We run cleaning contracts in stations, shopping centres and car parks, and night staff are hard to find. We want a driverless floor scrubber-dryer that washes and dries large hard floors in one pass.

1. Volume: 200 machines a year.
2. Scrubbed path at least 650 mm, at 1 m/s or more. The floor is left dry on straights and in curves down to 1 m radius.
3. It carries 75 litres of clean water.
4. 24 V system, about 1.5 kW at work, four hours of scrubbing on one charge.
5. With everything fitted, no more than 1,700 mm long, 1,200 mm wide and 1,550 mm high.
6. No more than 500 kg with water, for our older goods lifts.
7. It scrubs up access ramps of 1 in 12 with full tanks.
8. It stops for people ahead within 0.6 m from full speed on a wet floor. That safety function is to reach performance level d.
9. It must not drive off stairs or platform edges.
10. One person can push it away when it has failed.
11. Everything below the body lives in spray and detergent.
12. Brushes change without tools. The battery can be replaced on site.
13. Cost aim: 15,000 dollars a machine to build, and no more than 150,000 dollars for all tooling.
14. The maker is a small-series machine builder. It has no laminating shop, and its edge-finishing machine takes pieces up to 300 mm; longer edges are finished by hand.

## Design

**What the floor and the ramp ask**

I take 350 kg dry as the budget, so 425 kg with 75 litres of water. On a 1 in 12 ramp (4.8 degrees) the weight pulls back with 425 × 9.81 × sin 4.8° = 350 N. Rolling at 2% adds 80 N, and I allow 150 N for brushes and squeegee: 580 N in all. That sizes the drive. The 1.5 kW draw for four hours sizes the battery, and the 1 m curve sizes the squeegee.

**Heavy water over the driven wheels**

One steered and driven nose wheel would be simple. But the tanks are best near the driven axle, and then I estimate only 22% of the weight on the nose, 920 N. At a wet friction of 0.4 that wheel pulls 370 N, not 580 N. So two 300 mm rear wheels drive, and steer by their difference in speed. A bought 100 mm castor carries the nose.

The two tanks stand side by side, centred 60 mm behind the axle. Emptying 75 kg there changes the castor's load by 75 × 9.81 × 60/682 = 65 N. With the water in the nose and the battery aft, it would change by over 500 N.

The battery goes in the nose. Lead-acid of the same energy, 7.2 kWh at about 35 Wh/kg, weighs some 205 kg and takes the machine to about 575 kg. The iron-phosphate pack weighs 54 kg.

**Wheel drives that survive spray**

Each wheel has a 400 W, 2,500 rpm servo motor and a 32:1 planetary reducer. That gives 78 rpm, or 1.2 m/s, and 45 N m continuous. Two wheels push 2 × 45/0.15 = 600 N against the 580 N needed; the 110 N m peak covers starts.

The reducer does not carry the wheel. A 25 mm half shaft of 42CrMo4 runs in two 6205 bearings, 40 mm apart, in a turned aluminium housing. With 2,000 N on a wheel whose middle stands 39.5 mm outside the outer bearing, the shaft sees 79 N m, or 52 MPa. That bearing carries 4.0 kN against a 14 kN rating, good for about 9,000 hours at full speed. A lip seal and a folded guard keep the spray out.

**Two brushes in a short gap**

Between the castor's sweep and the drive guard there are about 560 mm. A single 650 mm disc with its shroud needs about 690 mm, so the machine grows, and the disc's torque pulls it sideways. Two 370 mm discs, 354 mm apart and turning in opposite directions, scrub 724 mm. Their tracks overlap by 16 mm, so no stripe is left.

The deck hangs on four parallel links and weighs about 35 kg. An actuator that pressed it down would fight every bump, so the actuator only lifts: its pin runs in slots with 25 mm of float, and the deck's own 350 N loads the brushes. At a friction of 0.4 and a radius of 155 mm each brush needs about 11 N m; its gearmotor gives 16. Lifting needs 35 × 9.81 × 0.2 = 69 N m at the links against 175 available. Three studs drive each brush and three magnets hold it, so it pulls off by hand.

**Drying the curve as well**

A fixed bar would be dragged about 28 degrees askew in a 1 m curve, and water would run along the blade past the suction port. The bar therefore trails from an upright pin behind the axle. In that curve it settles at about 31 degrees; its stops are at 35. The brushes then wet a band from 710 to 1,410 mm radius, and the 1,067 mm bar sweeps about 440 to 1,480. An 800 mm bar would miss the outer edge.

A rope lifts the bar, because a rod would block the swing. The actuator and lever give 1,500 × 90/220 = 610 N at the rope; the bar and its links weigh about 200 N. The bar is stainless steel, and its natural-rubber blades can be turned over when worn.

**Frame, tanks and skin**

The chassis is welded S235: a 6 mm floor plate on two 80 × 40 × 4 rails. Even the full 4,170 N midway between castor and axle gives only 20 MPa in the rails. Both tanks are rotomoulded HDPE. The recovery tank has four deep ribs, because 15 kPa of suction puts about 4 kN on its largest side.

The skin decides the tooling bill. Glass fibre is out, as there is no laminating shop. Injection moulds for 18 large formed pieces would cost 360,000 dollars even at 20,000 each. So these pieces are vacuum formed, most of them in 4 mm ABS, and mostly bonded to each other or to simple brackets; the side panels hold by magnets. Only the headlamp housings, console and float cage get injection moulds.

Cost also drives repetition: eight identical links, six identical small rollers and two identical actuators. Most long steel edges that a hand meets are ground by hand, since they exceed the 300 mm machine.

**Seeing people and edges**

A safety scanner looks through a 40 mm slot across the nose. Behind the nose skirt, a pressure-sensitive edge on a steel plate feels what the scanner misses, but too late at full speed. The beam, 400 mm up, passes over anyone lying down: scanner and slot must come down far enough to see them, which reshapes the nose and must leave a way to the hood's screws, now reached through the slot. A safety relay takes the torque off both drives and drops the main contactor, and the spring brakes close. Only the rear wheels brake, and the stop shifts weight off them: at a friction of 0.5 they slow the machine by about 2.8 m/s². With 0.15 s of reaction the stop from 1.2 m/s then takes 0.18 + 0.26 = 0.44 m; at a friction of 0.4, which gives 2.36 m/s², it takes about 0.5 m. Down the ramp the slope takes away 0.82 m/s², and the stop grows to 0.18 + 1.2²/(2 × 1.54) = 0.65 m, so the computer, whose inertial unit feels the slope, holds the drives to 1 m/s there, which gives 0.15 + 1²/(2 × 1.54) = 0.47 m.

Two sensors behind the visor watch the floor 1.1 m ahead of the castor; three more look straight down. On the control board alone, one fault could blind all five. So each also has a contact that opens at a drop or without power, and the five, in series, trip the safety relay directly. A drop in view keeps the relay open, so after such a stop the machine has to be pushed back from the edge by hand. The roof lidar navigates.

I estimate the centre of gravity 150 mm ahead of the axle and 500 mm up. The ramp uses 42 mm of that and a 0.5 m/s² start 25 mm. Rollers behind the wheels, 20 mm clear of the floor, catch anything worse.

**Cables, assembly and service**

The electronics sit on one panel under a fan-cooled cover, on the hoop that carries the lidar. Cables leave through grommets, with slack to the deck; the hood parts at one plug.

Weld and coat the chassis, then fit drives, castor, deck, squeegee links, tanks and hoop. Lower the bonded shell, slide in the battery, then add hood, panels, skirts and squeegee bar. In service the battery slides out level to the front once the side panels, the hood, two straps and a stop are off. A lever behind the left side panel releases both brakes. It stays released when let go, so on a ramp the machine could run away; it must spring back, within reach of whoever pushes. Its new place, the cables' way there and the force to hold it are still to be worked out.

**Check against the brief**

None of the changes asked for here is in the model that follows yet. Three of them protect people and so hold up its release: the lower scanner, the brake lever that springs back and the scanner at the tail.

- 200 a year: not shown. The processes suit small series, but the hours per machine must be set against the maker's.
- Path and speed: met, 724 mm against 650, and 1.2 m/s, or 1 m/s on slopes, against 1.
- Drying, straight and in a 1 m curve: the geometry covers it; to be tested.
- 75 litres: met as a load, but only brim-full, and about 5 litres lie below the outlet and cannot be sprayed. The recovery tank stops work at about 54 litres, so it may need emptying first. At the pump's lowest 0.5 L/min the other 70 last 2.3 hours, so a charge outlasts the water.
- Four hours: to be tested. On paper it is 0.85 × 280/59 = 4.0 h, with no reserve for an aged pack; a larger pack or a lower draw must provide one.
- Size: met, about 1,530 long with the bar fully swung, 1,070 wide and 1,367 high, against 1,700, 1,200 and 1,550.
- Mass: 425 kg by budget, or about 480 if it is refilled before the recovery tank is emptied, against 500; to be weighed.
- Ramp: 600 N against 580 is thin, and at 480 kg it takes about 640, above the continuous rating. The motors' heating on the longest ramp must be calculated, then tested.
- Stop within 0.6 m: missed, with no sight of anyone lying down; once that is put right, to be tested wet. On paper it takes about 0.5 m on the level and 0.47 m down the ramp. The scanner is rated PL d; the whole chain, with the speed limit on slopes, is still to be assessed. It guards only ahead, so reversing is held to 0.3 m/s. That can still crush someone against a wall: a second safety scanner must watch the tail, at some cost, and the hoses that hang there must be led clear of its view. Where it can see past the swinging squeegee is still to be worked out.
- Edges: to be tested.
- Pushing by hand: missed on a ramp, where the released machine could run away. On the level it is to be tested: the lever frees both brakes, but the wheels still turn the reducers and motors. After a failure at work the self-locking actuators also leave brushes and squeegee down, and the brushes alone drag with 0.4 × 350 = 140 N. A way to raise both without power must be added.
- Spray: sealed drives and stainless squeegee bar; to be tested, once the zinc-plated screws and bare aluminium parts below the body, which detergent attacks, are stainless or coated.
- Brushes and battery: met. Each brush pulls off three 25 N magnets by hand, and the 54 kg pack slides out onto a lift table.
- Cost and tooling: not costed; before release both must be, against 15,000 and 150,000 dollars. Formed skins, repeated parts and few injection moulds serve them; hand grinding works against them.

design.py (build123d, millimetres) builds the pieces and their assembly, and ends with product, the parts list, where each made piece names the folder of its shop programs. Its other words: bodies: what moves as one, the first standing still; joins: how the copies of a body hold; joints: a tree, each at 0 in the pose drawn; stops: copies that meet at the end of a range; loops: pins that close a linkage; couples: gears, screws, belts and cables; rolls: how it runs on the floor; springs: their two ends; cables: drawn only; order: each copy with the way it comes from, and how far; show: about six seconds of the product at work; along: threaded on before the wire is fixed; carries: the load of its use; yearly: how many are made in a year; spec: the ratings, loads, sizes and flows of such a product; drives: what moves each axis; tools: tool points with their payload; unit: two parts of one bought reducer or screw. Part 1 of 4:

FILE: design.py
"""Driverless scrubber-dryer. The nose points to -y, +x is the robot's left, and the origin lies on the floor under the rear axle."""

import functools
import math

from build123d import *


# ---- Skin. Rows: height, half width, nose, tail, fullness of the front and of the rear corners
SHELL_ROWS = (
    (350, 450, -884, 495, 5.2, 6.2), (420, 450, -884, 495, 5.2, 6.2), (490, 450, -883, 495, 5.2, 6.2),
    (570, 449, -874, 490, 5.2, 6.2), (660, 446, -856, 486, 5.2, 6.2), (760, 441, -831, 490, 5.2, 6.3),
    (850, 436, -804, 504, 5.2, 6.5), (930, 430, -776, 506, 5.2, 6.5), (1000, 423, -747, 470, 5.2, 6.0),
    (1070, 412, -712, 398, 5.0, 5.1), (1135, 395, -670, 302, 4.6, 4.3), (1195, 367, -618, 192, 4.2, 3.7),
    (1245, 320, -560, 72, 3.8, 3.2), (1280, 246, -500, -52, 3.3, 2.8), (1300, 150, -430, -166, 2.6, 2.4),
    (1308, 50, -355, -260, 2.0, 2.0))
SKIRT_ROWS = (
    (140, 388, -752, 372, 4.8, 5.0), (166, 408, -785, 402, 4.9, 5.1), (197, 425, -813, 428, 5.0, 5.2),
    (232, 438, -836, 450, 5.0, 5.4), (270, 446, -854, 466, 5.0, 5.6), (305, 451, -865, 476, 5.0, 5.8),
    (333, 452, -871, 481, 5.0, 5.9), (353, 451, -872, 481, 5.0, 6.0), (367, 443, -864, 474, 5.0, 6.0),
    (375, 430, -851, 461, 5.0, 6.0), (379, 414, -835, 445, 5.0, 6.0))
NECK_PLAN = (436, -858, 468, 5.0, 6.0)
PLAN_POINTS, CROWN = 40, 0.12
WALL, LINER_WALL, GLAZING, LENS_T, POD_WALL, DRAFT, BOND, SEAM = 4, 3, 3, 2.2, 3, 2, 0.1, 2
BELT_Z, SILL_Z, BROW_Z, PILLAR_Z, LINER_Z = 420, 494, 1228, 1085, 472
SHOULDER_X, LAP = 320, 25  # seam between the flanks and the roof and back
NOSE_SEAM_Y, SLOT_Z, SLOT_HALF, SKIRT_Z = -716, 380, 340, 164
# Outlines as (u, v, corner radius): from the side (y, z), from the front (x, z), the lamps as seen square to the corner
FACE_EDGE = [(-645, 350), (-522, 680, 900), (-277, BROW_Z, 100), (-1000, BROW_Z), (-1000, 350)]
PILLAR_EDGE = [(-800, 350), (-668, 466, 60), (-575, 715, 900), (-406, PILLAR_Z, 8), (-200, PILLAR_Z), (-200, 350)]
FLANK_EDGE = [(-322, SILL_Z, 8), (-120, 1085, 400), (-120, 1400), (600, 1400), (600, SILL_Z)]
LINER_WINDOWS = ([(-255, 535, 30), (400, 535, 30), (400, 945, 60), (190, 1090, 400), (-50, 1165, 30)],
                 [(-530, 535, 30), (-360, 535, 30), (-165, 1085, 30), (-285, 1085, 30)])
TAIL_Z, TAIL_GAP = 235, (560, 355)  # the hem rises round the tail to clear the raised squeegee as it swings; links and hoses pass through the gap
SKIRT_EDGE = [(NOSE_SEAM_Y + SEAM, SKIRT_Z), (-690, SKIRT_Z, 150), (-500, 194, 400), (240, 201, 200), (390, TAIL_Z, 50), (600, TAIL_Z), (600, BELT_Z - SEAM), (NOSE_SEAM_Y + SEAM, BELT_Z - SEAM)]
VISOR_EDGE = [(349, 642, 85), (362, 930, 700), (298, 1163, 90), (105, 1137, 200)]
VISOR_LAP, LAMP_YAW = 18, 40
HEADLAMP_EDGE = [(-323, 561, 3), (-275, 559, 200), (-205, 537, 100), (-162, 501, 20), (-124, 501, 14), (-86, 614, 5), (-300, 614, 4)]
STROKES, STROKE_Z, STROKE_SIZE = (-370, -336), 589, (23, 50, 18)  # two slanted strokes ahead of each headlamp: width, height, slant
HEADLAMP_HOLES, HEADLAMP_BOX = ((-262, 586, 32), (-205, 578, 40), (-150, 572, 40)), (-205, 578, 168, 66, 765)
MARKER_AT, MARKER_SIZE, MARKER_DEEP = (-162, 1082), (64, 62), 32
LIGHT_BAR, MARKER_RIM, LENS_RISE = (-215, 578, 170, 20, -8), 14, 2  # the raised bar of a headlamp: u, z, length, height, slope
HEADLAMP_BOARD, MARKER_BOARD, LAMP_SCREWS, BOARD_T = (150, 36), (44, 30), (138, 34), 1.6
ARCH_R, FLARE_X = 164, 459
HATCH_Y, HATCH_SIZE, HATCH_T, HATCH_LAP, HATCH_OPEN, BACK_TILT = 160, (510, 235), 6, 15, 140, 40
CATCH_HOLE, CATCH_H, CATCHES = 20, 3.25, ((-200, 514, 0), (250, 514, 0.1), (-165, 880, 0), (-60, 1190, 0.45), (320, 1026, 0.55), (420, 900, 0.55))  # (y, z, sag of the skin under the magnet)
CONSOLE_Z, CONSOLE_SIZE, CONSOLE_HIGH, SCREEN_X, KEY_X, SCREEN_CUT = 1052, (280, 130), 34, 35, -100, (160, 96)
SONAR_D, CAMERA_D, CAMERA_Z, PANEL_HOLE = 22, 16, 622, 22.5
NOSE_SONARS, SILL_SONARS, TAIL_SONARS, SONAR_Z = (-345, -173, 0, 173, 345), (-124, 185), (-150, 270), (462, 450)  # those on the tail look out beside the hoses
STOP_AT, ISOLATOR_AT, CHARGE_AT, CLIP_AT = (225, 1052), (130, 800), (230, 800), (-255, 840)  # (x, z) on the back
LIDAR_Y, LIDAR_Z, LIDAR_D, SCANNER_Y = -433, 1295, 103, -812
LIDAR_GAP, HOOD_SOCKET_AT = 10, (90, 545)
AXLE_Z, TYRE_D, TYRE_W, WHEEL_X = 150, 300, 90, 395
BRACKET_W, BRACKET_T, SHELL_SCREW, SKIRT_SCREW, FLOAT_HOLE = 30, 3, 40, 76, 12  # bonded brackets; each M6 screw floats 3 mm every way
SILL_BRACKETS, BACK_BRACKETS, HOOD_BRACKETS, SKIRT_BRACKETS, TAIL_BRACKETS = (-520, -230, 270), (-90, 90), (-215, -87, 87, 215), (-590, -178, 230), (-150, 150)
BROW_BRACKET_AT, BROW_LEAN, BROW_SAG = (-468, 1066), 6, 0.3  # the hood's upper brackets: (y, z), lean and sag of the skin there
SHELF_Z, SHELF_SCREW = 376, (260, -715)
M4_WASHER, M6_WASHER, M8_WASHER = (9, 4.3, 0.8), (12, 6.4, 1.6), (16, 8.4, 1.6)

# ---- Chassis
FLOOR_T = 6
EDGE_BREAK, FLOOR_BREAK = 0.4, 0.5  # on the cut edges of plates and bands that a hand meets
FLOOR_TOP = BELT_Z + FLOOR_T
RAIL_X, RAIL_W, RAIL_H, RAIL_WALL, RAIL_ENDS, CROSS_Y = 280, 40, 80, 4, (-692, 350), (-672, -140, 330)
CASTOR_Y, CASTOR_TRAIL, CASTOR_D, CASTOR_H, CASTOR_HOLES, POST = -722, 40, 100, 145, (105, 80), 60
PLATE_T, PLATE_X = 10, RAIL_X + RAIL_W / 2
BEAM_Y, BEAM_Z, BEAM_H = 105, 200, 120
CLIFF_AT, CLIFF_Z, CLIFF_HOLES, REAR_CLIFF_AT = (-185, -740), 108, (9, 6), (345, 280)
SCANNER_Z, SCANNER_HOLES, SCANNER_PLATE_T = 320, (60, 24), 6
BUMPER_Z, BUMPER_T, BUMPER_BACK, BUMPER_INSET, EDGE_INSET, EDGE_H = 202, 6, -696, 22, 7, 16
ANTI_TIP_AT = (190, 45)  # (y, z): 20 mm clear of the floor, so that they pass the foot of a 5 degree ramp
GUARD_Y, GUARD_Z, GUARD_TOP, GUARD_W, GUARD_T = -68, 84, 230, 460, 2
FLOOR_GROMMETS = ((45, -192), (-45, -192), (10, -316), (-335, -660), (362, -125))
FLOOR_DRAINS = ((230, -215), (230, -290), (-337, -120), (-337, 150), (337, 150))

# ---- Wheel drive: stations along the axle from the middle
ENCODER_X, BRAKE_X, MOTOR_X, REDUCER_X, HOUSING_X, SLEEVE_X, SHAFT_X, BEARING_X, CAP_X, BOSS_X, BOSS_END = 6, 26, 58, 142, 232, 237, 274, (308, 348), 365, 378, 433
RATIO, SPIGOT_D, FLANGE_D, FLANGE_T, HUB_SCREW_AT = 32, 120, 160, 12, 21
HOUSING_BOLTS, REDUCER_BOLTS, MOTOR_BOLTS, CAP_BOLTS = (71, 6, 30), (50, 4, 0), (45, 4, 45), (33, 4, 45)
RIM_R, RIM_HALF, RIM_PARTING, WHEEL_KEY_X, SHAFT_KEY_X = 126, 42, 30, 404, (255, 289.5)

# ---- Parallel links and actuators, shared by deck and squeegee
LINK, LINK_T, LINK_X, LINK_GAP, TIE_AT = 200, 8, 49.5, 80, 70
FORK_IN, FORK_T, FORK_H, FORK_REACH, FORK_LOW = 120, 5, 130, 35, 25
PIN_D, PIN_HOLE, CLIP_D, CLIP_W = 10, 10.2, 8, 1.3
LUG_T, LUG_X, LUG_H, LUG_HOLE, TAPPED_LUG_T, ACCESS_D = 5, 10.5, 25, 10.3, 10, 20
DECK_STROKE, LEVER_STROKE = (-25, 60), (-40, 14)  # the end switches are set to stop each lift at the top of its range
LINK_CLIP, EYE_CLIP = FORK_IN / 2 + FORK_T + 0.3, LUG_X + LUG_T + 0.3

# ---- Brush deck
BRUSH_X, BRUSH_Y, BRUSH_D, BRUSH_Z, BRUSH_TOP, TUFTS = 177, -345, 370, 45, 105, 75  # the flared tufts mesh, so that the two tracks overlap by 16 mm
SHROUD_X, SHROUD_Y, SHROUD_R, SHROUD_Z, DECK_Z, DECK_T = 182, -330, 202, 85, 150, 8
DECK_TOP = DECK_Z + DECK_T
CURTAIN_ARC, CURTAIN_Z, CURTAIN_SCREW_Z, CURTAIN_SCREWS = 72, 48, 97, (-66, -33, 0, 33, 66)
GEARMOTOR_HOLES, GEARMOTOR_FLANGE, BRUSH_STUDS, BRUSH_MAGNETS, NOZZLE_AT, DECK_ROLLER_AT = 104, 8, (48, 3, 60), (48, 3, 0), (125, -440), (380, -212)
SHROUD_SCREWS = [(s * x, y) for s in (1, -1) for x, y in ((60, -290), (225, -450), (275, -345))]
DECK_PIVOT = (CASTOR_Y + POST / 2 + FORK_REACH, DECK_TOP + FORK_LOW)
DECK_ANCHOR_Y, DECK_EYE_Y, DECK_EYE_H, DECK_FLOAT, DECK_RANGE = -230, -380, 45, 25, (-19, 10)  # new bristles meet a level floor at -13 degrees; the rest is for their bend and wear

# ---- Squeegee
KINGPIN_Y, YOKE_R, SWING, SQUEEGEE_RANGE = 160, 16, 35, (-25, 8.5)  # the wheels meet a level floor at -13 degrees
BLADE_Z, BLADE_H, BAR_Z, BAR_TOP, FRONT_BAND, REAR_BAND = 40, 88, 70, 130, (73, 123), (75, 116)
BAND_Z = BLADE_Z + BLADE_H / 2  # the screws stand midway, so that a worn blade is turned over
BAR_T, BAR_WALL, BLADE_T, BAND_T, CARRIER_T, ROLLER_BRACKET_T, ROLLER_RISE, PORT_H = 8, 5, 4, 3, 5, 5, 30, 50
FRONT_ARC, REAR_ARC = (-1022, 1488, 19.85), (-415, 950, 32.5)  # centre y, radius under the blade, half angle; the walls meet at their ends
BAND_SCREWS = (-0.94, -0.57, -0.19, 0.19, 0.57, 0.94)
BLADE_BITE, THROAT_T, PORT_Z = 5, 3, 60  # at work the throat is 25 mm and the port's mouth 15 mm above the floor
PORT_Y, HOSE_D, KNOB_AT, WALL_ROLLER_AT, GUIDE_D, GUIDE_LUG_T = 500, 38, (105, 494), (496, 305), 50, 8
GUIDE_AT, SLIDE_SCREWS, SLIDE_TRAVEL = (230, 555, BLADE_Z + BLADE_BITE + GUIDE_D / 2), (38, 58), 8  # each wheel is set up or down by this travel
JACK_X, JACK_Y, JACK_GAP = 135, (470, 516), 3  # four jack screws set the bar's pitch and roll
CARRIER_Z = BAR_TOP + JACK_GAP
CARRIER_TOP = CARRIER_Z + CARRIER_T
SQUEEGEE_PIVOT = (KINGPIN_Y + YOKE_R + FORK_REACH, CARRIER_TOP + FORK_LOW)
LEVER_AT, LEVER, LEVER_EYE = (-220, 411, 720), 220, (100, -20)
SPRING_HOOK, SPRING_EYES = 12.5, ((FORK_IN / 2 + FORK_T + LUG_H, 208), (235, BEAM_Y + RAIL_W / 2 + LUG_H))

# ---- Battery, tanks and plumbing
TRAY_T, STRAP_T, STRAP_W, PAD_T, PAD_GAP, PAD_X = 3, 2, 40, 10, 7, 130
TRAY_TOP = FLOOR_TOP + TRAY_T
BATTERY, BATTERY_Y, BATTERY_STRAPS, BATTERY_STOP_SCREW = (464, 354, 240), -527, (-640, -575), (150, 24)
BATTERY_STOP_Y = BATTERY_Y - BATTERY[1] / 2 - 1
TANK, TANK_X, TANK_Y, TANK_WALL, TANK_R = (320, 440, 620), 160, 60, 8, 30
TANK_RIBS = {1: ((200, 380), 8, 80, 30), -1: ((105, 210, 315, 420), 20, 70, 30)}  # clean and recovery tank: heights, depth, width at the wall and at the root
TANK_TOP = TRAY_TOP + TANK[2]
BATTERY_BAY, TANK_BAY = (BATTERY[0] + 2, BATTERY[1] + 2, 24), (2 * TANK_X + TANK[0] + 4, TANK[1] + 3, 36)  # inside of the trays, height of their rims
GASKET_T, GASKET_GAP, TURBINE_FOOT, LEVEL_D, LEVEL_HOLE = 5, 3.5, 13.5, 16, 23
CAGE_D, CAGE_H, CAGE_TAPER, STANDPIPE, SEAT_D, BALL_D = 64, 176, 0.01, 88, 36, 50
CAGE_WALL, CAGE_FILLET = 3, 1.5
BALL_Z = BALL_D / 2 - CAGE_H
NECK_Y, NECK_D, NECK_H, MOUTH_D, TURBINE_Y, TURBINE_BOLTS, TANK_STRAP_Y = 165, 150, 30, 110, -48, (84, 4, 45), 58
# The level switch stops the work at 54 litres; the float shuts 38 mm higher, still below the inlet
INLET_Z, DRAIN_AT, DRAIN_Z, OUTLET_AT, BOSS_H, LEVEL_AT = 988, (-220, 215), 295, (260, 484), 20, ((160, 520), (-250, 910))
HOSE_THREAD, HOSE_BOSS_HOLE, DRAIN_HOLE, INLET_REACH, ELBOW_LEG = 41.91, 50, 70, 255, 70  # G1 1/4
DRAIN_YAW = 8  # the drain's elbow points outward, so that its hose lies beyond the squeegee's swing
PUMP_AT, VALVE_AT, MUFFLER_AT, CONTACTOR_AT, FUSE_AT, LOGIC_FUSE_AT = (130, -250), (10, -250), (-126, -262), (-290, -235), (-226, -315), (-208, -192)
CHARGE_FUSE_AT, CHARGE_RELAY_AT, SPLASH_WALL = (-345, -300), (-217, -254), (-436, -75, -167, -346, 150)  # the wall: x and x, y and y of its ends and corner, height
RELEASE_AT, RELEASE_PIVOT, RELEASE_SWING = (385, -30), 30, 60
UNIT_FOOT, HARNESS_X, HARNESS_Z = 5, 360, (575, 620, 665, 710, 884)

# ---- Hoop and electrics
HOOP_X, HOOP_Z, HOOP_R, HOOP_D, FOOT_T, MAST_PLATE_T, MAST_WEB, MAST_BOLTS, MAST_WAY = 330, 1215, 120, 30, 8, 6, 9, (32, 4, 45), (14, 28)  # the last: bore and y of the cable way
PANEL_T, PANEL_Z, PANEL_SIZE, COVER_SIZE, COVER_T = 3, 905, (680, 360), (560, 350, 90), 2
PANEL_Y = LIDAR_Y - HOOP_D / 2 - PANEL_T
ENTRY_X, GROMMET_D, COVER_SCREWS, COVER_ENTRIES = (-210, -105, -40, 25, 105, 210), 40, (598, 280), (-245, -20, 140)
FAN_X, VENT_X, FAN_HOLES, FAN_T, FAN_GUARD_T = -170, 222, (71.5, 71.5), 25, 2
UNITS = {"Wheel servo drive": (90, 90, 40, (210, -210), -110), "Fuse block": (100, 90, 40, (-105,), -110), "Tool controller": (190, 90, 45, (52,), -110),
         "Safety relay": (68, 100, 60, (-240,), 115), "Converter": (75, 100, 36, (-165,), 115), "Computer": (170, 100, 55, (175,), 115)}  # width, height, depth, x, v on the panel
CONTROL_PLUGS = {"supply": -68, "deck": -52, "lever": -30, "pump": -14, "valve": -4.5, "lamps": 9, "levels": 25, "cliff": 39, "sonar": 52, "can": 66}  # x on the board
CONTROL_BOARD, CONTROL_AT, CONTROL_HOLES, CAMERA_SCREW = (170, 90), (-20, 110), (160, 80), 22.5
SENSOR_V, SENSOR_TILT, SENSOR_SEAT, SENSOR_BRACKET_W, SENSOR_SCREW, LOOKOUT_X = 95, 40, 30, 450, (110, -22), 200  # the sensors see the floor 1.1 m ahead of the castor


# ======== Helpers

ON_FLOOR = (Align.CENTER, Align.CENTER, Align.MIN)
SIDES = (1, -1)
UP, DOWN, AHEAD, ASTERN = (0, 0, 1), (0, 0, -1), (0, -1, 0), (0, 1, 0)


def polar(radius, degrees):
    return radius * math.cos(math.radians(degrees)), radius * math.sin(math.radians(degrees))


def circle_of(radius, count, start=0):
    return [polar(radius, start + 360 * k / count) for k in range(count)]


def pair(x, y):
    return [(x, y), (-x, y)]


def corners(a, b):
    return [(i * a / 2, j * b / 2) for i in SIDES for j in SIDES]


def at(origin, z_dir=UP, x_dir=None):
    return Plane(origin=origin, x_dir=x_dir, z_dir=z_dir).location


def outline(points):
    """A face through corners (u, v) or (u, v, radius)."""
    spots, runs, edges = [Vector(p[0], p[1]) for p in points], [], []
    for k, p in enumerate(spots):
        if len(points[k]) < 3:
            runs.append((p, None, p))
            continue
        a, b = (spots[k - 1] - p).normalized(), (spots[(k + 1) % len(spots)] - p).normalized()
        half, r = math.radians(a.get_angle(b)) / 2, points[k][2]
        runs.append((p + a * (r / math.tan(half)), p + (a + b).normalized() * (r / math.sin(half) - r), p + b * (r / math.tan(half))))
    for k, (first, middle, last) in enumerate(runs):
        if (first - runs[k - 1][2]).length > 1e-6:
            edges.append(Edge.make_line(runs[k - 1][2], first))
        if middle is not None:
            edges.append(Edge.make_three_point_arc(first, middle, last))
    face = Face(Wire(edges))
    return face if face.normal_at().Z > 0 else outline(points[::-1])


def both_halves(points):
    return [*points, *((-p[0], *p[1:]) for p in reversed(points))]


def oblong(width, height, radius, u=0, v=0):
    return outline([(u + i * width / 2, v + j * height / 2, radius) for i, j in ((1, 1), (-1, 1), (-1, -1), (1, -1))])


def disc(d, u=0, v=0):
    return Face(Wire.make_circle(d / 2, Plane((u, v, 0))))


def grown(face, by):
    return Face(face.outer_wire().offset_2d(by))


def prism(face, plane, start, end):
    """The face, drawn on the plane, from start to end along the plane's normal."""
    return Solid.extrude(plane.offset(start) * face, plane.z_dir * (end - start))


def turned(points):
    """A body of revolution about z through (radius, z) or (radius, z, corner radius)."""
    return Solid.revolve(Plane.XZ * outline(points), 360, Axis.Z)


def block(x0, x1, y0, y1, z0, z1):
    return Solid.make_box(x1 - x0, y1 - y0, z1 - z0, Plane((x0, y0, z0)))


def rod(d, z0, z1, x=0, y=0):
    return Solid.make_cylinder(d / 2, z1 - z0, Plane((x, y, z0)))


def mirrored(piece):
    with BuildPart() as p:
        add(piece.mirror(Plane.YZ))
    return p.part


# ======== Skin

def plan(z, half, nose, tail, front, rear):
    """Points round one level of the body: a full oval with a slight crown on every side."""
    points = []
    for x, y in circle_of(1, PLAN_POINTS, 90):
        n = rear if y > 0 else front
        reach = (1 - CROWN) * (abs(x) ** n + abs(y) ** n) ** (-1 / n) + CROWN
        points.append(Vector(half * reach * x, (nose + tail) / 2 + (tail - nose) / 2 * reach * y, z))
    return points


def loop(points):
    return Wire([Edge.make_spline(points, periodic=True, parameters=list(range(len(points) + 1)))])


def plan_face(row, out):
    points = plan(0, *row)
    return Face(loop([p + (points[(k + 1) % PLAN_POINTS] - points[k - 1]).cross(Vector(UP)).normalized() * out for k, p in enumerate(points)]))


@functools.cache
def lofted(rows, out):
    """The body through the rows, with its surface moved outward by out."""
    levels, wires = [plan(*row) for row in rows], []
    for i, level in enumerate(levels[:-1]):
        ways = [(level[(k + 1) % PLAN_POINTS] - level[k - 1]).cross(levels[i + 1][k] - levels[max(i - 1, 0)][k]).normalized() for k in range(PLAN_POINTS)]
        if i == 0:
            ways = [Vector(w.X, w.Y) / (1 - w.Z ** 2) for w in ways]
        wires.append(loop([p + w * out for p, w in zip(level, ways)]))
    return Solid.make_loft([*wires, loop([p + Vector(0, 0, out) for p in levels[-1]])])


def shell(out=0):
    return lofted(SHELL_ROWS, out)


@functools.cache
def skirt(out=0, flared=False):
    """The belly with its drawn-in neck, and the flare round the left wheel."""
    body = lofted(SKIRT_ROWS, out).fuse(prism(plan_face(NECK_PLAN, out), Plane.XY, SLOT_Z - 40, BELT_Z + 30 + out))
    if flared:
        flare = turned([(0, 340), (ARCH_R + 74 + out * 1.15, 340), (ARCH_R + 14 + out * 0.6, FLARE_X + out, 12 + out), (0, FLARE_X + out)])
        body = body.fuse((at((0, 0, AXLE_Z), (1, 0, 0), DOWN) * flare).rotate(Axis((FLARE_X, 0, AXLE_Z + ARCH_R), ASTERN), 7))
    return body


@functools.cache
def spot(start, way):
    """The place where a line from inside leaves the shell: z is the surface's normal, x is level."""
    hits = shell().faces().sort_by(SortBy.AREA)[-1].find_intersection_points(Axis(start, way))
    point, normal = max(hits, key=lambda hit: hit[0].dot(Vector(way)))
    return Plane(point, Vector(UP).cross(normal), normal)


def on_nose(x, z):
    return spot((x, -200, z), AHEAD)


def on_back(x, z):
    return spot((x, -200, z), ASTERN)


def on_sill(side, y):
    return spot((0, y, SONAR_Z[1]), (side, 0, 0))


LAMP_VIEW = Plane((0, 0, 0), (*polar(1, LAMP_YAW), 0), (*polar(1, LAMP_YAW - 90), 0))
BACK_VIEW = Plane((0, 0, 0), (1, 0, 0), (0, *polar(1, 90 - BACK_TILT)))


def on_corner(u, z, side=1):
    start, way = LAMP_VIEW.from_local_coords((u, z, 300)), LAMP_VIEW.z_dir
    return spot((side * start.X, start.Y, start.Z), (side * way.X, way.Y, 0))


def marker_spot(side=1):
    return on_corner(MARKER_AT[0] + 31, MARKER_AT[1], side)


def hood_holes():
    """Round openings of the hood, as (place, diameter)."""
    return [*((on_nose(x, SONAR_Z[0]), SONAR_D) for x in NOSE_SONARS), (on_nose(0, CAMERA_Z), CAMERA_D), *((marker_spot(s), 32) for s in SIDES),
            *((on_corner(u, z, s), d) for s in SIDES for u, z, d in HEADLAMP_HOLES)]


def catches(side):
    """The magnetic catches of one flank, as (place, sag)."""
    return [(spot((0, y, z), (side, 0, 0)), sag) for y, z, sag in CATCHES]


def hatch_prism(face):
    middle = BACK_VIEW.to_local_coords(spot((0, HATCH_Y, 600), UP).origin)
    return prism(Pos(0, middle.Y) * face, BACK_VIEW, middle.Z - 200, middle.Z + 100)


def hinge_plane():
    """The hatch hinge's axis is this plane's x; y points down the back."""
    foot = spot((0, HATCH_Y - HATCH_SIZE[1] / 2 - HATCH_LAP - 13, 600), UP)
    return Plane(foot.origin + foot.z_dir * 15, (1, 0, 0), (0, foot.z_dir.Y, foot.z_dir.Z))


def from_side(face, x0=-600, x1=600):
    return prism(face, Plane.YZ, x0, x1)


def above(z):
    return outline([(-1100, z), (590, z), (590, 1350), (-1100, 1350)])


def arch_edge():
    return (above(BELT_Z) - grown(outline(FACE_EDGE), SEAM) - grown(outline(FLANK_EDGE), SEAM)).face()


def visor_prism(more=0):
    edge = outline(both_halves(VISOR_EDGE))
    return prism(grown(edge, more) if more else edge, Plane.XZ, 450, 950)


def make_hood():
    edge = ((outline(FACE_EDGE) & above(BELT_Z)).face() - grown(outline(PILLAR_EDGE), SEAM)).face()
    with BuildPart() as p:
        add(from_side(edge))
        add(visor_prism(-VISOR_LAP), mode=Mode.SUBTRACT)
        add(shell(), mode=Mode.INTERSECT)
        add(shell(-WALL), mode=Mode.SUBTRACT)
        add([place * rod(d, -10, 5) for place, d in hood_holes()], mode=Mode.SUBTRACT)
    return p.part


def make_visor():
    with BuildPart() as p:
        add(visor_prism())
        add(shell(BOND + GLAZING), mode=Mode.INTERSECT)
        add(shell(BOND), mode=Mode.SUBTRACT)
    return p.part


@functools.cache
def make_left_pillar():
    with BuildPart() as p:
        add(from_side(((outline(FACE_EDGE) & outline(PILLAR_EDGE)).face() & above(BELT_Z)).face(), SHOULDER_X))
        add(shell(), mode=Mode.INTERSECT)
        add(shell(-WALL), mode=Mode.SUBTRACT)
    return p.part


def make_right_pillar():
    return mirrored(make_left_pillar())


@functools.cache
def make_left_arch():
    """The leg of the roll-over arch, with the sill that runs aft from it."""
    with BuildPart() as p:
        add(from_side(arch_edge(), SHOULDER_X))
        add(shell(), mode=Mode.INTERSECT)
        add(shell(-WALL), mode=Mode.SUBTRACT)
        add([on_sill(1, y) * rod(SONAR_D, -10, 5) for y in SILL_SONARS], mode=Mode.SUBTRACT)
    return p.part


def make_right_arch():
    return mirrored(make_left_arch())


def round_lidar(gap):
    return rod(LIDAR_D + 2 * gap, BROW_Z - 50, 1400, 0, LIDAR_Y)


def make_roof():
    with BuildPart() as p:
        add(from_side((arch_edge() & above(PILLAR_Z)).face(), SEAM - SHOULDER_X, SHOULDER_X - SEAM))
        add(round_lidar(LIDAR_GAP), mode=Mode.SUBTRACT)
        add(shell(), mode=Mode.INTERSECT)
        add(shell(-WALL), mode=Mode.SUBTRACT)
    return p.part


@functools.cache
def make_left_flank():
    """A service panel: it pulls off its magnets."""
    with BuildPart() as p:
        add(from_side(outline(FLANK_EDGE), SHOULDER_X))
        add(shell(), mode=Mode.INTERSECT)
        add(shell(-WALL), mode=Mode.SUBTRACT)
    return p.part


def make_right_flank():
    return mirrored(make_left_flank())


@functools.cache
def make_left_liner():  # inner frame that backs the seams of one side
    ahead = (grown(outline(FACE_EDGE), -LAP) - grown(outline(PILLAR_EDGE), LAP)).face()
    with BuildPart() as p:
        add(from_side((above(LINER_Z) - grown(grown(ahead, -8), 8) - [outline(w) for w in LINER_WINDOWS]).face(), SHOULDER_X - LAP))
        add(shell(-WALL - BOND), mode=Mode.INTERSECT)
        add(shell(-WALL - BOND - LINER_WALL), mode=Mode.SUBTRACT)
        add([place * rod(CATCH_HOLE, -15, 0) for place, _ in catches(1)], mode=Mode.SUBTRACT)
    return p.part


def make_right_liner():
    return mirrored(make_left_liner())


def back_holes():
    """Round openings of the back, as (place, diameter)."""
    return [*((on_back(x, SONAR_Z[1]), SONAR_D) for x in TAIL_SONARS), *((on_back(s * STOP_AT[0], STOP_AT[1]), PANEL_HOLE) for s in SIDES),
            (on_back(*ISOLATOR_AT), PANEL_HOLE), (on_back(*CHARGE_AT), 36.5), (on_back(*CLIP_AT), 4.5),
            (Plane(on_back(-TANK_X, INLET_Z).origin, z_dir=ASTERN), 46)]


def make_back():
    middle = BACK_VIEW.to_local_coords(on_back(0, CONSOLE_Z).origin)
    with BuildPart() as p:
        add(from_side(outline([(0, BELT_Z), *FLANK_EDGE[:-1], (600, BELT_Z)]), SEAM - SHOULDER_X, SHOULDER_X - SEAM))
        add([hatch_prism(oblong(*HATCH_SIZE, 50)), prism(oblong(CONSOLE_SIZE[0] - 40, 70, 15, 0, middle.Y), BACK_VIEW, middle.Z - 60, middle.Z + 60)], mode=Mode.SUBTRACT)
        add(shell(), mode=Mode.INTERSECT)
        add(shell(-WALL), mode=Mode.SUBTRACT)
        add([place * rod(d, -40, 30) for place, d in back_holes()], mode=Mode.SUBTRACT)
    return p.part


def make_hatch():
    x, y = HATCH_SIZE[0] / 2 + HATCH_LAP, HATCH_SIZE[1] / 2 + HATCH_LAP
    with BuildPart() as p:
        add(hatch_prism(outline([(-x, -y), (x, -y), (x, y), (-x, y)])))
        add(shell(BOND + HATCH_T), mode=Mode.INTERSECT)
        add(shell(BOND), mode=Mode.SUBTRACT)
    return p.part


def make_hinge_base():  # its ramp stops the open hatch past centre
    (u, v), (du, dv) = polar(7, 90 + HATCH_OPEN), polar(1, HATCH_OPEN)
    ramp = [(-40, -30), (-9, -30), (-9, -8), (-9, v + dv * (-9 - u) / du), (u + 14 * du, v + 14 * dv), (-20, v + 14 * dv), (-40, -11)]
    with BuildPart() as p:
        add(hinge_plane() * from_side(outline(ramp), -60, 60))
        add([hinge_plane() * from_side(outline([(-12, -30), (7, -30), (7, 7, 6), (-12, 7)]), x, x + 15) for x in (-60, 45)])
        add(hinge_plane() * (Plane.YZ * rod(5.1, -70, 70)), mode=Mode.SUBTRACT)
        add(shell(BOND), mode=Mode.SUBTRACT)
    return p.part


def make_hinge_leaf():
    with BuildPart() as p:
        add(hinge_plane() * from_side(outline([(-7, -7, 6.9), (19, -7), (19, -30), (55, -30), (55, -6), (20, 7, 10), (-7, 7, 6.9)]), -44.7, 44.7))
        add(hinge_plane() * (Plane.YZ * rod(5.3, -70, 70)), mode=Mode.SUBTRACT)
        add(shell(2 * BOND + HATCH_T), mode=Mode.SUBTRACT)
    return p.part


def make_hatch_handle():
    place = spot((0, HATCH_Y + 85, 600), UP)
    with BuildPart() as p:
        add(place * prism(oblong(130, 80, 14), Plane.XZ, -9, 9))
        add(place * prism(oblong(96, 64, 8), Plane.XZ, -10, 10), mode=Mode.SUBTRACT)
        add(shell(2 * BOND + HATCH_T), mode=Mode.SUBTRACT)
    return p.part


def pod(width, height, radius, depth, holes, boss_span=0):
    """A moulded cup with its top at z = 0: its outside, and the room that the core makes."""
    flare = depth * math.tan(math.radians(DRAFT))

    def cup(inset):
        body = Solid.make_loft([Plane.XY.offset(z - inset) * oblong(width + 2 * m, height + 2 * m, radius + m).outer_wire() for z, m in ((-depth, flare - inset), (0, -inset))], ruled=True)
        return body.fillet(POD_WALL + 1.5 - inset, body.faces().sort_by(Axis.Z)[-1].edges())

    boss = turned([(0, -1), (3.2, -1), (3, -11), (1.15, -11), (1.15, -2.5), (0, -2.5)])
    room = cup(POD_WALL).fuse(*(prism(face, Plane.XY, -POD_WALL - 1, 0) for face in holes))
    return cup(0), room.cut(*(Pos(s * boss_span / 2, 0) * boss for s in SIDES)) if boss_span else room


def console_top():
    return on_back(0, CONSOLE_Z).offset(CONSOLE_HIGH).location


def console_pod():
    return *pod(*CONSOLE_SIZE, 14, CONSOLE_HIGH + 30, [oblong(*SCREEN_CUT, 2, SCREEN_X), disc(PANEL_HOLE, KEY_X)]), shell(BOND).moved(console_top().inverse())


def make_console():
    outside, room, skin = console_pod()
    with BuildPart() as p:
        add(outside)
        add(room, mode=Mode.SUBTRACT)
        add(skin, mode=Mode.SUBTRACT)
    return p.part


def make_nose_skirt():
    with BuildPart() as p:
        add(block(-600, 600, -1000, NOSE_SEAM_Y, SKIRT_Z, BELT_Z - SEAM))
        add(prism(oblong(2 * SLOT_HALF, 100, 6, 0, SLOT_Z + 50), Plane.XZ, 600, 1100), mode=Mode.SUBTRACT)
        add(skirt(), mode=Mode.INTERSECT)
        add(skirt(-WALL), mode=Mode.SUBTRACT)
    return p.part


@functools.cache
def make_left_skirt():
    with BuildPart() as p:
        add(from_side(outline(SKIRT_EDGE), SHOULDER_X))
        add(Plane.YZ * rod(2 * ARCH_R, 0, 700, 0, AXLE_Z), mode=Mode.SUBTRACT)
        add(skirt(0, True), mode=Mode.INTERSECT)
        add(skirt(-WALL, True), mode=Mode.SUBTRACT)
    return p.part


def make_right_skirt():
    return mirrored(make_left_skirt())


def make_tail_skirt():
    with BuildPart() as p:
        add(block(SEAM - SHOULDER_X, SHOULDER_X - SEAM, 200, 600, TAIL_Z, BELT_Z - SEAM))
        add(prism(oblong(TAIL_GAP[0], 2 * TAIL_GAP[1], 40), Plane.XZ, -700, -100), mode=Mode.SUBTRACT)
        add(skirt(), mode=Mode.INTERSECT)
        add(skirt(-WALL), mode=Mode.SUBTRACT)
    return p.part


def make_lamp_stroke():
    width, height, slant = STROKE_SIZE
    return plate(outline([((i * width + j * slant) / 2, j * height / 2, 3) for i, j in ((1, 1), (-1, 1), (-1, -1), (1, -1))]), GLAZING)


def lens(edge, raised):
    """A lamp's lens, with the raised part that spreads the light."""
    with BuildPart() as p:
        add(edge)
        add(shell(BOND + LENS_T), mode=Mode.INTERSECT)
        add(raised & shell(BOND + LENS_T + LENS_RISE))
        add(shell(BOND), mode=Mode.SUBTRACT)
    return p.part


@functools.cache
def make_left_headlamp_lens():
    u, z, length, height, slope = LIGHT_BAR
    return lens(prism(outline(HEADLAMP_EDGE), LAMP_VIEW, 650, 950), prism(Pos(u, z) * Rot(0, 0, slope) * oblong(length, height, height / 2), LAMP_VIEW, 650, 950))


def make_right_headlamp_lens():
    return mirrored(make_left_headlamp_lens())


@functools.cache
def make_left_marker_lens():
    def oval(inset):
        return prism(Pos(*MARKER_AT) * Face(Wire([Edge.make_ellipse(*(r - inset for r in MARKER_SIZE))])), LAMP_VIEW, 500, 800) - visor_prism(1 + inset / 4)

    return lens(oval(0), oval(MARKER_RIM))


def make_right_marker_lens():
    return mirrored(make_left_marker_lens())


def housing_top(seat):
    return seat.location * Pos(0, 0, -11) * Rot(0, 180, 0)


def headlamp_pod():
    return *pod(*HEADLAMP_BOX[2:4], 10, 110, [disc(7, 0, -12)], LAMP_SCREWS[0]), shell(-WALL - BOND).moved(housing_top(headlamp_seat(1)).inverse())


def marker_pod():
    return *pod(58, 46, 8, MARKER_DEEP + 5, [disc(7, 0, -10)], LAMP_SCREWS[1]), shell(-WALL - BOND).moved(housing_top(marker_seat(1)).inverse())


def lamp_housing(outside, room, skin):
    with BuildPart() as p:
        add(outside)
        add(skin, mode=Mode.INTERSECT)
        add(room, mode=Mode.SUBTRACT)
    return p.part


@functools.cache
def make_left_headlamp_housing():
    return lamp_housing(*headlamp_pod())


def make_right_headlamp_housing():
    return mirrored(make_left_headlamp_housing())


@functools.cache
def make_left_marker_housing():
    return lamp_housing(*marker_pod())


def make_right_marker_housing():
    return mirrored(make_left_marker_housing())


def headlamp_seat(side):
    origin, way = LAMP_VIEW.from_local_coords((*HEADLAMP_BOX[:2], HEADLAMP_BOX[4] + 11)), LAMP_VIEW.z_dir
    return Plane((side * origin.X, origin.Y, origin.Z), (-way.Y, side * way.X, 0), (side * way.X, way.Y, 0))


def marker_seat(side):
    return marker_spot(side).offset(11 - MARKER_DEEP)


def against(face, start, way, heights):
    """Where an upright bracket lies against the inside of a panel: z is up and y points inward."""
    first = lambda p, d: min((h for h in face.find_intersection_points(Axis(p, d)) if (h[0] - Vector(p)).dot(Vector(d)) > 0), key=lambda h: (h[0] - Vector(p)).length)
    point, normal = first((*start, heights[0]), way)
    out = Vector(normal.X, normal.Y).normalized()
    along, foot = out.cross(Vector(DOWN)), Vector(point.X, point.Y) - out * 20
    room = min((first(foot + along * (s * BRACKET_W / 2) + Vector(0, 0, z), out)[0] - foot).dot(out) for s in SIDES for z in heights)
    return Plane(foot + out * (room - BOND / 2), along, UP)


@functools.cache
def shell_brackets():
    """Eight for the body shell, then four for the hood."""
    face = shell(-WALL).faces().sort_by(SortBy.AREA)[-1]
    lines = [*(((0, y), (s, 0, 0)) for s in SIDES for y in SILL_BRACKETS), *(((x, 0), ASTERN) for x in BACK_BRACKETS), *(((x, 0), AHEAD) for x in HOOD_BRACKETS)]
    return [against(face, start, way, (FLOOR_TOP + 6, FLOOR_TOP + 24, FLOOR_TOP + 42)).offset(FLOOR_TOP) for start, way in lines]


@functools.cache
def skirt_brackets():
    """Three for each side skirt, then two for the tail skirt."""
    face = prism(plan_face(NECK_PLAN, -WALL), Plane.XY, SLOT_Z, BELT_Z).faces().filter_by(GeomType.PLANE, reverse=True)[0]
    lines = [*(((0, y), (s, 0, 0)) for s in SIDES for y in SKIRT_BRACKETS), *(((x, 0), ASTERN) for x in TAIL_BRACKETS)]
    return [against(face, start, way, (BELT_Z - 20,)).offset(BELT_Z) for start, way in lines]


def hood_brackets():
    """The two that tie the hood's brow to the ears of the electronics panel: z points ahead and y inward."""
    places = []
    for side in SIDES:
        skin = spot((0, *BROW_BRACKET_AT), (side, 0, 0)).offset(-WALL - BROW_SAG)
        out = Vector(skin.z_dir.X, 0, skin.z_dir.Z).normalized()
        aft = PANEL_Y - skin.origin.Y
        places.append(Plane(skin.origin + Vector(0, aft) + out * (aft * math.tan(math.radians(BROW_LEAN))), Vector(AHEAD).cross(out), AHEAD))
    return places


# ======== Made pieces: plates and sections

def plate(face, thickness, holes=()):
    """A flat piece standing on z = 0, with round holes (diameter, places)."""
    with BuildPart() as p:
        extrude(face, thickness, dir=UP)
        for d, places in holes:
            with Locations(*[(x, y, thickness) for x, y in places]):
                Hole(d / 2)
    return p.part


def folded(middle, thickness, radius):
    """The section of a bent strip, from the corners of its middle line; a corner may carry an inside radius of its own."""
    spots = [Vector(p[0], p[1]) for p in middle]
    ways = [(b - a).normalized() for a, b in zip(spots, spots[1:])]
    flanks = []
    for side in SIDES:
        flank = []
        for k, p in enumerate(spots):
            a, b = ways[max(k - 1, 0)], ways[min(k, len(ways) - 1)]
            q, turn = p + Vector(-a.Y - b.Y, a.X + b.X) * (side * thickness / 2 / (1 + a.dot(b))), a.cross(b).Z * side
            inside = middle[k][2] if len(middle[k]) > 2 else radius
            flank.append((q.X, q.Y, inside + thickness * (turn < 0)) if abs(turn) > 1e-9 else (q.X, q.Y))
        flanks += flank[::side]
    return outline(flanks)


def box_tube(width, height, wall, length):
    with BuildPart() as p:
        with BuildSketch():
            RectangleRounded(width, height, 2 * wall)
            RectangleRounded(width - 2 * wall, height - 2 * wall, wall, mode=Mode.SUBTRACT)
        extrude(amount=length)
    return p.part


def ring(outside, bore, length, lead=0.0):
    with BuildPart() as p:
        Cylinder(outside / 2, length, align=ON_FLOOR)
        Hole(bore / 2)
        if lead:
            chamfer(p.edges().filter_by(GeomType.CIRCLE), lead)
    return p.part


def rolled(radius, thickness, half_angle, z0, z1, hole=0, hole_z=0, angles=()):
    """A strip rolled about z and centred on +y; radius is the inside."""
    with BuildPart() as p:
        with BuildSketch(Plane.XZ.rotated((0, 0, 90 - half_angle))), Locations((radius + thickness / 2, (z0 + z1) / 2)):
            Rectangle(thickness, z1 - z0)
        revolve(axis=Axis.Z, revolution_arc=2 * half_angle)
        add([radial(radius, a, hole_z) * rod(hole, -2, thickness + 2) for a in angles], mode=Mode.SUBTRACT)
    return p.part


def radial(radius, angle, z, way=1):
    return at((*polar(radius, 90 + angle), z), (*polar(way, 90 + angle), 0), UP)


def keyway(width, length, z, floor):
    """The room of a round-ended key that lies along z on the +x side."""
    return prism(oblong(width, length, width / 2, 0, z), Plane.YZ, floor, floor + 10)


# ======== Chassis

def strap_half(bay):
    """From the middle to the middle line of a strap's leg, which stands outside the tray."""
    return bay[0] / 2 + TRAY_T + 1 + STRAP_T / 2


def strap_feet():
    return [*((s * (strap_half(BATTERY_BAY) + 19), y) for y in BATTERY_STRAPS for s in SIDES), *((s * (strap_half(TANK_BAY) + 19), TANK_STRAP_Y) for s in SIDES)]


def battery_stop_screws():
    return pair(BATTERY_STOP_SCREW[0], BATTERY_STOP_Y - BATTERY_STOP_SCREW[1])


def floor_screws():
    """Two M5 screws for each unit that stands on the floor plate."""
    units = ((PUMP_AT, 36, 36), (VALVE_AT, 27, 24), (MUFFLER_AT, 38, 38), (CONTACTOR_AT, 0, 42), (FUSE_AT, 42, 0), (LOGIC_FUSE_AT, 42, 0),
             (CHARGE_FUSE_AT, 0, 42), (CHARGE_RELAY_AT, 32, 0), (RELEASE_AT, 21, 30))
    return [(x + s * u, y + s * v) for (x, y), u, v in units for s in SIDES]


def cliff_holes(*sensors):
    return [(x + u, y + v) for x, y in sensors for u, v in pair(*CLIFF_HOLES)]


def bracket_holes(places, reach):
    return [tuple(place.from_local_coords((0, reach, 0)))[:2] for place in places]


def hoop_bolts():
    return [(x, LIDAR_Y + y) for x, y in corners(2 * HOOP_X, 100)]


def make_floor_plate():
    edge = plan_face(SHELL_ROWS[1][1:], -9) - outline(both_halves([(30, 425, 30), (112, 378, 6), (112, 364, 6)]))  # the lift rope sweeps this opening
    return plate(edge, FLOOR_T, [(5, floor_screws()), (6, strap_feet() + battery_stop_screws()), (9, hoop_bolts()), (8.7, bracket_holes(skirt_brackets(), SKIRT_SCREW)),
                                 (FLOAT_HOLE, bracket_holes(shell_brackets(), SHELL_SCREW)), (6.6, pair(*SHELF_SCREW)), (4.5, cliff_holes(*pair(*REAR_CLIFF_AT))),
                                 (GROMMET_D, [*FLOOR_GROMMETS, MUFFLER_AT]), (DRAIN_HOLE, [DRAIN_AT]), (20, FLOOR_DRAINS), (12, [(0, DECK_ANCHOR_Y)])])  # the last locates the lugs' welding jig


def rail_access():
    """Where a driver passes to the deck actuator's upper screw."""
    return RAIL_H / 2 - LUG_H, DECK_ANCHOR_Y - RAIL_ENDS[0]


def make_rail():
    with BuildPart() as p:
        add(box_tube(RAIL_W, RAIL_H, RAIL_WALL, RAIL_ENDS[1] - RAIL_ENDS[0]))
        with Locations(Plane.YZ * Pos(*rail_access())):
            Hole(ACCESS_D / 2)
    return p.part


def make_cross_member():
    return box_tube(RAIL_W, RAIL_H, RAIL_WALL, 2 * RAIL_X - RAIL_W)


def make_axle_beam():
    return box_tube(RAIL_W, BEAM_H, RAIL_WALL, 2 * PLATE_X)


def make_castor_post():
    return box_tube(POST, POST, RAIL_WALL, BELT_Z - CASTOR_H - PLATE_T)


def cliff_screws():
    return cliff_holes((CLIFF_AT[0], CLIFF_AT[1] - CASTOR_Y))


def make_castor_plate():
    """Its arm carries the cliff sensor."""
    x, y = CLIFF_AT[0], CLIFF_AT[1] - CASTOR_Y
    edge = outline([(72, -56, 12), (72, 56, 12), (-72, 56, 12), (-72, y + 22, 10), (x - 18, y + 22, 6), (x - 18, y - 14, 6), (-72, y - 14, 10), (-72, -56, 12)])
    return plate(edge, PLATE_T, [(10, corners(*CASTOR_HOLES)), (4.5, cliff_screws()), (12, [(0, 0)])])


def make_scanner_plate():
    """Welded to the post's front; the scanner's axis is z."""
    back = CASTOR_Y - POST / 2 - SCANNER_Y
    return plate(outline(both_halves([(40, -38, 8), (40, 40, 8), (22, back)])), SCANNER_PLATE_T, [(5.5, corners(*SCANNER_HOLES))])


def bumper_line(inset, back):
    return (plan_face(SKIRT_ROWS[2][1:], -inset) & outline(both_halves([(500, -900), (500, back)]))).face()


def make_bumper_plate():
    """The nose skirt gives 2 mm, presses the safety edge and lands on this steel. Drivers pass through its holes."""
    post = oblong(POST, POST + 20, 2 * RAIL_WALL, 0, CASTOR_Y + 10)
    window = oblong(32, 14, 7, CLIFF_AT[0], CLIFF_AT[1] + CLIFF_HOLES[1])
    return plate(bumper_line(BUMPER_INSET, BUMPER_BACK) - [post, window], BUMPER_T, [(14, pair(*SHELF_SCREW))])


def make_drive_guard():
    """Keeps the brushes' spray off motors, brakes and encoders; it drains at its open ends."""
    front, low, back = GUARD_Y + GUARD_T / 2, GUARD_T / 2, BEAM_Y - RAIL_W / 2 - GUARD_T / 2
    with BuildPart() as p:
        extrude(Plane.YZ * folded([(front, GUARD_TOP - GUARD_Z), (front, low), (back, low), (back, BEAM_Z - 20 - GUARD_Z)], GUARD_T, GUARD_T), GUARD_W / 2, both=True)
    return p.part


def make_splash_wall():
    """With the battery tray it fences fuses and contactors off from tanks, pump and strainer."""
    x0, x1, y0, y1, height = SPLASH_WALL
    with BuildPart() as p:
        extrude(folded([(x0, y0), (x1, y0), (x1, y1)], GUARD_T, GUARD_T), height, dir=UP)
    return p.part


def make_drive_plate():
    """Its heel carries an anti-tip roller."""
    top, u, v = BELT_Z - AXLE_Z - 15, ANTI_TIP_AT[0], ANTI_TIP_AT[1] - AXLE_Z
    edge = outline([(-100, -92, 70), (110, -92, 100), (u + 16, v - 22, 16), (u + 16, v + 30, 30), (138, 20, 100), (138, top, 10), (-100, top, 10)])
    return plate(edge, PLATE_T, [(SPIGOT_D, [(0, 0)]), (8, [*circle_of(*HOUSING_BOLTS), (u, v)]), (12, [(BEAM_Y, BEAM_Z - AXLE_Z)])])


def make_pivot_plate():
    """Holds the king pin; its shoulders stop the yoke at full swing."""
    (c, s), back = polar(1, SWING), BEAM_Y - KINGPIN_Y - 10
    shoulder = [(YOKE_R * s + run * c, YOKE_R * c - run * s) for run in (45, 15)]
    return plate(outline(both_halves([(shoulder[0][0], back, 4), *shoulder, (6, YOKE_R - 3)])), FORK_T, [(LUG_HOLE, [(0, 0)])])


def make_lift_post():
    height = LEVER_AT[2] - FLOOR_TOP
    with BuildPart() as p:
        add(box_tube(40, 20, 2, height + 20))
        with Locations(Plane.XZ * Pos(0, height)):
            Hole(PIN_HOLE / 2)
    return p.part


def lug(thickness, hole):
    return plate(outline([(16, 0), (12, LUG_H + 12, 11), (-12, LUG_H + 12, 11), (-16, 0)]), thickness, [(hole, [(0, LUG_H)])])


def make_lug():
    return lug(LUG_T, LUG_HOLE)


def make_tapped_lug():
    return lug(TAPPED_LUG_T, 8)


def make_slotted_lug():
    """The raised deck hangs on the slot's upper end. At work the pin stands midway, and the deck rides the floor on its own weight."""
    edge = outline([(18, 0), (14, DECK_EYE_H + 14, 13), (-14, DECK_EYE_H + 14, 13), (-18, 0)])
    return plate(edge - oblong(LUG_HOLE, DECK_FLOAT + LUG_HOLE, LUG_HOLE / 2, 0, DECK_EYE_H - DECK_FLOAT / 2), LUG_T)


def tray(width, length, rim, open_front=False, holes=()):
    def section(across):
        return both_halves([((across + TRAY_T) / 2, rim), ((across + TRAY_T) / 2, TRAY_T / 2)])

    relief = TRAY_T + 2
    lengthwise = [*section(length)[:2], (relief - length / 2, TRAY_T / 2)] if open_front else section(length)
    with BuildPart() as p:
        extrude(Plane.YZ * folded(lengthwise, TRAY_T, TRAY_T), width / 2 - relief, both=True)
        extrude(Plane.XZ * folded(section(width), TRAY_T, TRAY_T), length / 2 - relief, both=True)
        for d, place in holes:
            with Locations(place):
                Hole(d / 2)
    return p.part


def make_battery_tray():
    """Open at the front, where the pack slides in level from a lift table."""
    return tray(*BATTERY_BAY, open_front=True)

def make_battery_stop():
    """Shuts the tray's front; the pack stands on its +y side."""
    x, y = BATTERY_STOP_SCREW
    with BuildPart() as p:
        extrude(Plane.YZ * folded([(-TRAY_T / 2, 40), (-TRAY_T / 2, TRAY_T / 2), (-y - 14, TRAY_T / 2)], TRAY_T, TRAY_T), x + 30, both=True)
        with Locations(*pair(x, -y)):
            Hole(3.5)
    return p.part


def make_tank_tray():
    return tray(*TANK_BAY, holes=[(DRAIN_HOLE, (DRAIN_AT[0], DRAIN_AT[1] - TANK_Y))])


def strap(bay, height, radius, clips=()):
    half, top, low = strap_half(bay), TRAY_T + height + PAD_GAP + STRAP_T / 2, STRAP_T / 2
    with BuildPart() as p:
        extrude(Plane.XZ * folded(both_halves([(half + 32, low), (half, low), (half, top, radius)]), STRAP_T, STRAP_T), STRAP_W / 2, both=True)
        with Locations(*[(s * (half + 19), 0, STRAP_T) for s in SIDES]):
            Hole(3.5)
        for z in clips:
            with Locations(Plane.YZ * Pos(0, z - FLOOR_TOP)):
                Hole(3.2)
    return p.part


def make_battery_strap():
    return strap(BATTERY_BAY, BATTERY[2], STRAP_T)


def make_tank_strap():
    return strap(TANK_BAY, TANK[2], TANK_R - 2, HARNESS_Z)


def make_strap_pad():
    return plate(oblong(180, STRAP_W, 3), PAD_T)


def make_catch_stud():
    """Bonded to a flank; its cone finds the liner's hole, where the magnet takes it."""
    r = CATCH_HOLE / 2 - 1
    with BuildPart() as p:
        add(turned([(0, 0), (r, 0), (r, 0.5), (r - 2.5, CATCH_H), (0, CATCH_H)]))
    return p.part


def bracket(upright, foot, reach, hole, way, lean=0):
    half, slope = BRACKET_T / 2, math.tan(math.radians(lean))
    with BuildPart() as p:
        extrude(Plane.YZ * folded([(half + upright * slope, way * upright), (half + half * slope, way * half), (foot, way * half)], BRACKET_T, 4), BRACKET_W / 2, both=True)
        with Locations((0, reach)):
            Hole(hole / 2)
    return p.part


def make_shell_bracket():
    return bracket(42, SHELL_SCREW + 10, SHELL_SCREW, 8.7, 1)


def make_hood_bracket():
    return bracket(26, SHELL_SCREW + 10, SHELL_SCREW, 8.7, 1, BROW_LEAN)


def make_skirt_bracket():
    return bracket(38, SKIRT_SCREW + 15, SKIRT_SCREW, FLOAT_HOLE, -1)


def make_slot_shelf():
    """Closes the scanner's slot from below and carries the nose skirt; its notch passes the scanner's head and the post."""
    keep = outline(both_halves([(500, -900), (500, -722), (330, -722, 10), (330, -696), (32, -696), (32, SCANNER_Y - 30, 30)]))
    return plate(plan_face(NECK_PLAN, -WALL - BOND) & keep, WALL, [(6.6, pair(*SHELF_SCREW))])


def make_shelf_spacer():
    length = BELT_Z - SHELF_Z - WALL
    with BuildPart() as p:
        Cylinder(8, length, align=ON_FLOOR)
        chamfer(p.edges().filter_by(GeomType.CIRCLE), 0.5)
        add([rod(5, 0, length), rod(6, 0, 14), rod(6, length - 14, length)], mode=Mode.SUBTRACT)
    return p.part


# ======== Wheel drive

def make_bearing_housing():
    flange, end, seat = PLATE_X + PLATE_T - HOUSING_X, CAP_X - HOUSING_X, BEARING_X[0] - HOUSING_X
    spigot = SPIGOT_D / 2 - 0.03
    with BuildPart() as p:
        add(turned([(40.5, 0), (spigot - 1, 0), (spigot, 1), (spigot, flange), (FLANGE_D / 2, flange), (FLANGE_D / 2, flange + FLANGE_T), (40, flange + FLANGE_T), (40, end - 1), (39, end),
                    (26.5, end), (25.99, end - 0.5), (25.99, seat), (22, seat), (22, 4), (40, 4), (40, 0.5)]))  # 52 N7 for the 6205 bearings
        with Locations(*[(*xy, end) for xy in circle_of(*HOUSING_BOLTS)]):
            Hole(4.5)
        add([tapped(5, 4.2, 12, 16).moved(Pos(*xy, end)) for xy in circle_of(*CAP_BOLTS)], mode=Mode.SUBTRACT)
        add([tapped(6, 5, 14, 19).moved(at((*xy, 0), DOWN)) for xy in circle_of(*REDUCER_BOLTS)], mode=Mode.SUBTRACT)
    return p.part


def tapped(d, core, thread, depth):
    """A blind tapped hole going down from z = 0."""
    return turned([(0, 0), (d / 2, 0), (d / 2, -thread), (core / 2, -thread), (core / 2, -depth), (0, -depth - 0.3 * core)])


def make_seal_cap():
    with BuildPart() as p:
        add(turned([(22, -2), (25.5, -2), (25.95, -1.55), (25.95, 0), (40, 0), (40, 9), (39, 10), (24, 10), (23.5, 9.5), (23.5, 3), (22, 3)]))
        with Locations(*circle_of(*CAP_BOLTS)):
            Hole(2.75)
    return p.part


def make_half_shaft():
    collar, seats, end = BEARING_X[0] - SHAFT_X, BEARING_X[1] + 16 - SHAFT_X, BOSS_END - 2 - SHAFT_X
    with BuildPart() as p:
        add(turned([(0, 0), (9, 0), (9.99, 1), (9.99, collar - 3), (16, collar - 3), (16, collar), (12.505, collar), (12.505, seats), (12.49, seats + 1), (12.49, end - 1), (11.5, end), (0, end)]))  # 25 k5 for the 6205 bearings
        add([keyway(6, 28, SHAFT_KEY_X[1] - SHAFT_X, 6.5), keyway(8, 50, WHEEL_KEY_X - SHAFT_X, 8.5), tapped(10, 8.5, 22, 28).moved(Pos(0, 0, end))], mode=Mode.SUBTRACT)
    return p.part


def make_coupling_sleeve():
    length = BEARING_X[0] - 3.5 - SLEEVE_X
    with BuildPart() as p:
        add(ring(35, 20, length, 0.5))
        add(block(0, 12.8, -3, 3, 0, length), mode=Mode.SUBTRACT)  # DIN 6885 keyway
    return p.part


def make_inner_spacer():
    return ring(32, 25.1, BEARING_X[1] - BEARING_X[0] - 15, 0.3)


def make_outer_spacer():
    return ring(51.8, 45, BEARING_X[1] - BEARING_X[0] - 15, 0.3)


def make_seal_sleeve():
    return ring(32, 25.1, BOSS_X - BEARING_X[1] - 15, 0.5)


def rim_seat():
    return [(RIM_R - 2.5, -RIM_HALF), (RIM_R, RIM_PARTING), (RIM_R - 0.5, RIM_HALF)]


def hub_section(stock=0):
    """The cast wheel about its middle plane, with 2 degrees of draft; stock stands on the boss's faces."""
    low, high = BOSS_X - WHEEL_X - stock, BOSS_END - WHEEL_X + stock
    return [(0, low), (24, low), (25.5, 23, 5), (62, 23, 20), (76, 29, 20), (RIM_R - 10.5, 29, 4), (RIM_R - 8, -RIM_HALF), *rim_seat(), (RIM_R - 8, RIM_HALF, 2), (RIM_R - 14, 37, 6),
            (74, 37, 20), (60, 34, 20), (26, 34, 2), (24, high), (0, high)]


def make_wheel():
    with BuildPart() as p:
        add(turned(hub_section()))
        Hole(12.5)
        add(block(0, 15.8, -4, 4, -50, 50), mode=Mode.SUBTRACT)  # DIN 6885 keyway
    return p.part


def make_tyre():
    r, w = TYRE_D / 2, TYRE_W / 2
    with BuildPart() as p:
        add(turned([(RIM_R + 3, -w), (r, 2 - w, 9), (r, w - 2, 9), (RIM_R + 3, w), *rim_seat()[::-1]]))
    return p.part


def make_wheel_washer():
    return ring(40, 10.5, 5, 0.5)


# ======== Links

def make_link_bracket():
    """The web's outside lies at y = 0, the cheeks point to +y."""
    half = FORK_IN / 2 + FORK_T / 2
    with BuildPart() as p:
        extrude(folded(both_halves([(half, FORK_REACH + 17), (half, FORK_T / 2)]), FORK_T, FORK_T), FORK_H, dir=UP)
        with Locations(Plane.YZ), Locations((FORK_REACH, FORK_LOW), (FORK_REACH, FORK_LOW + LINK_GAP)):
            Hole(PIN_HOLE / 2)
    return p.part


def make_link():
    return plate(oblong(LINK + 30, 30, 15, LINK / 2), LINK_T, [(14, [(0, 0), (LINK, 0)]), (8, [(TIE_AT, 0)])])


def make_link_tie():
    return ring(20, 14, 2 * LINK_X)
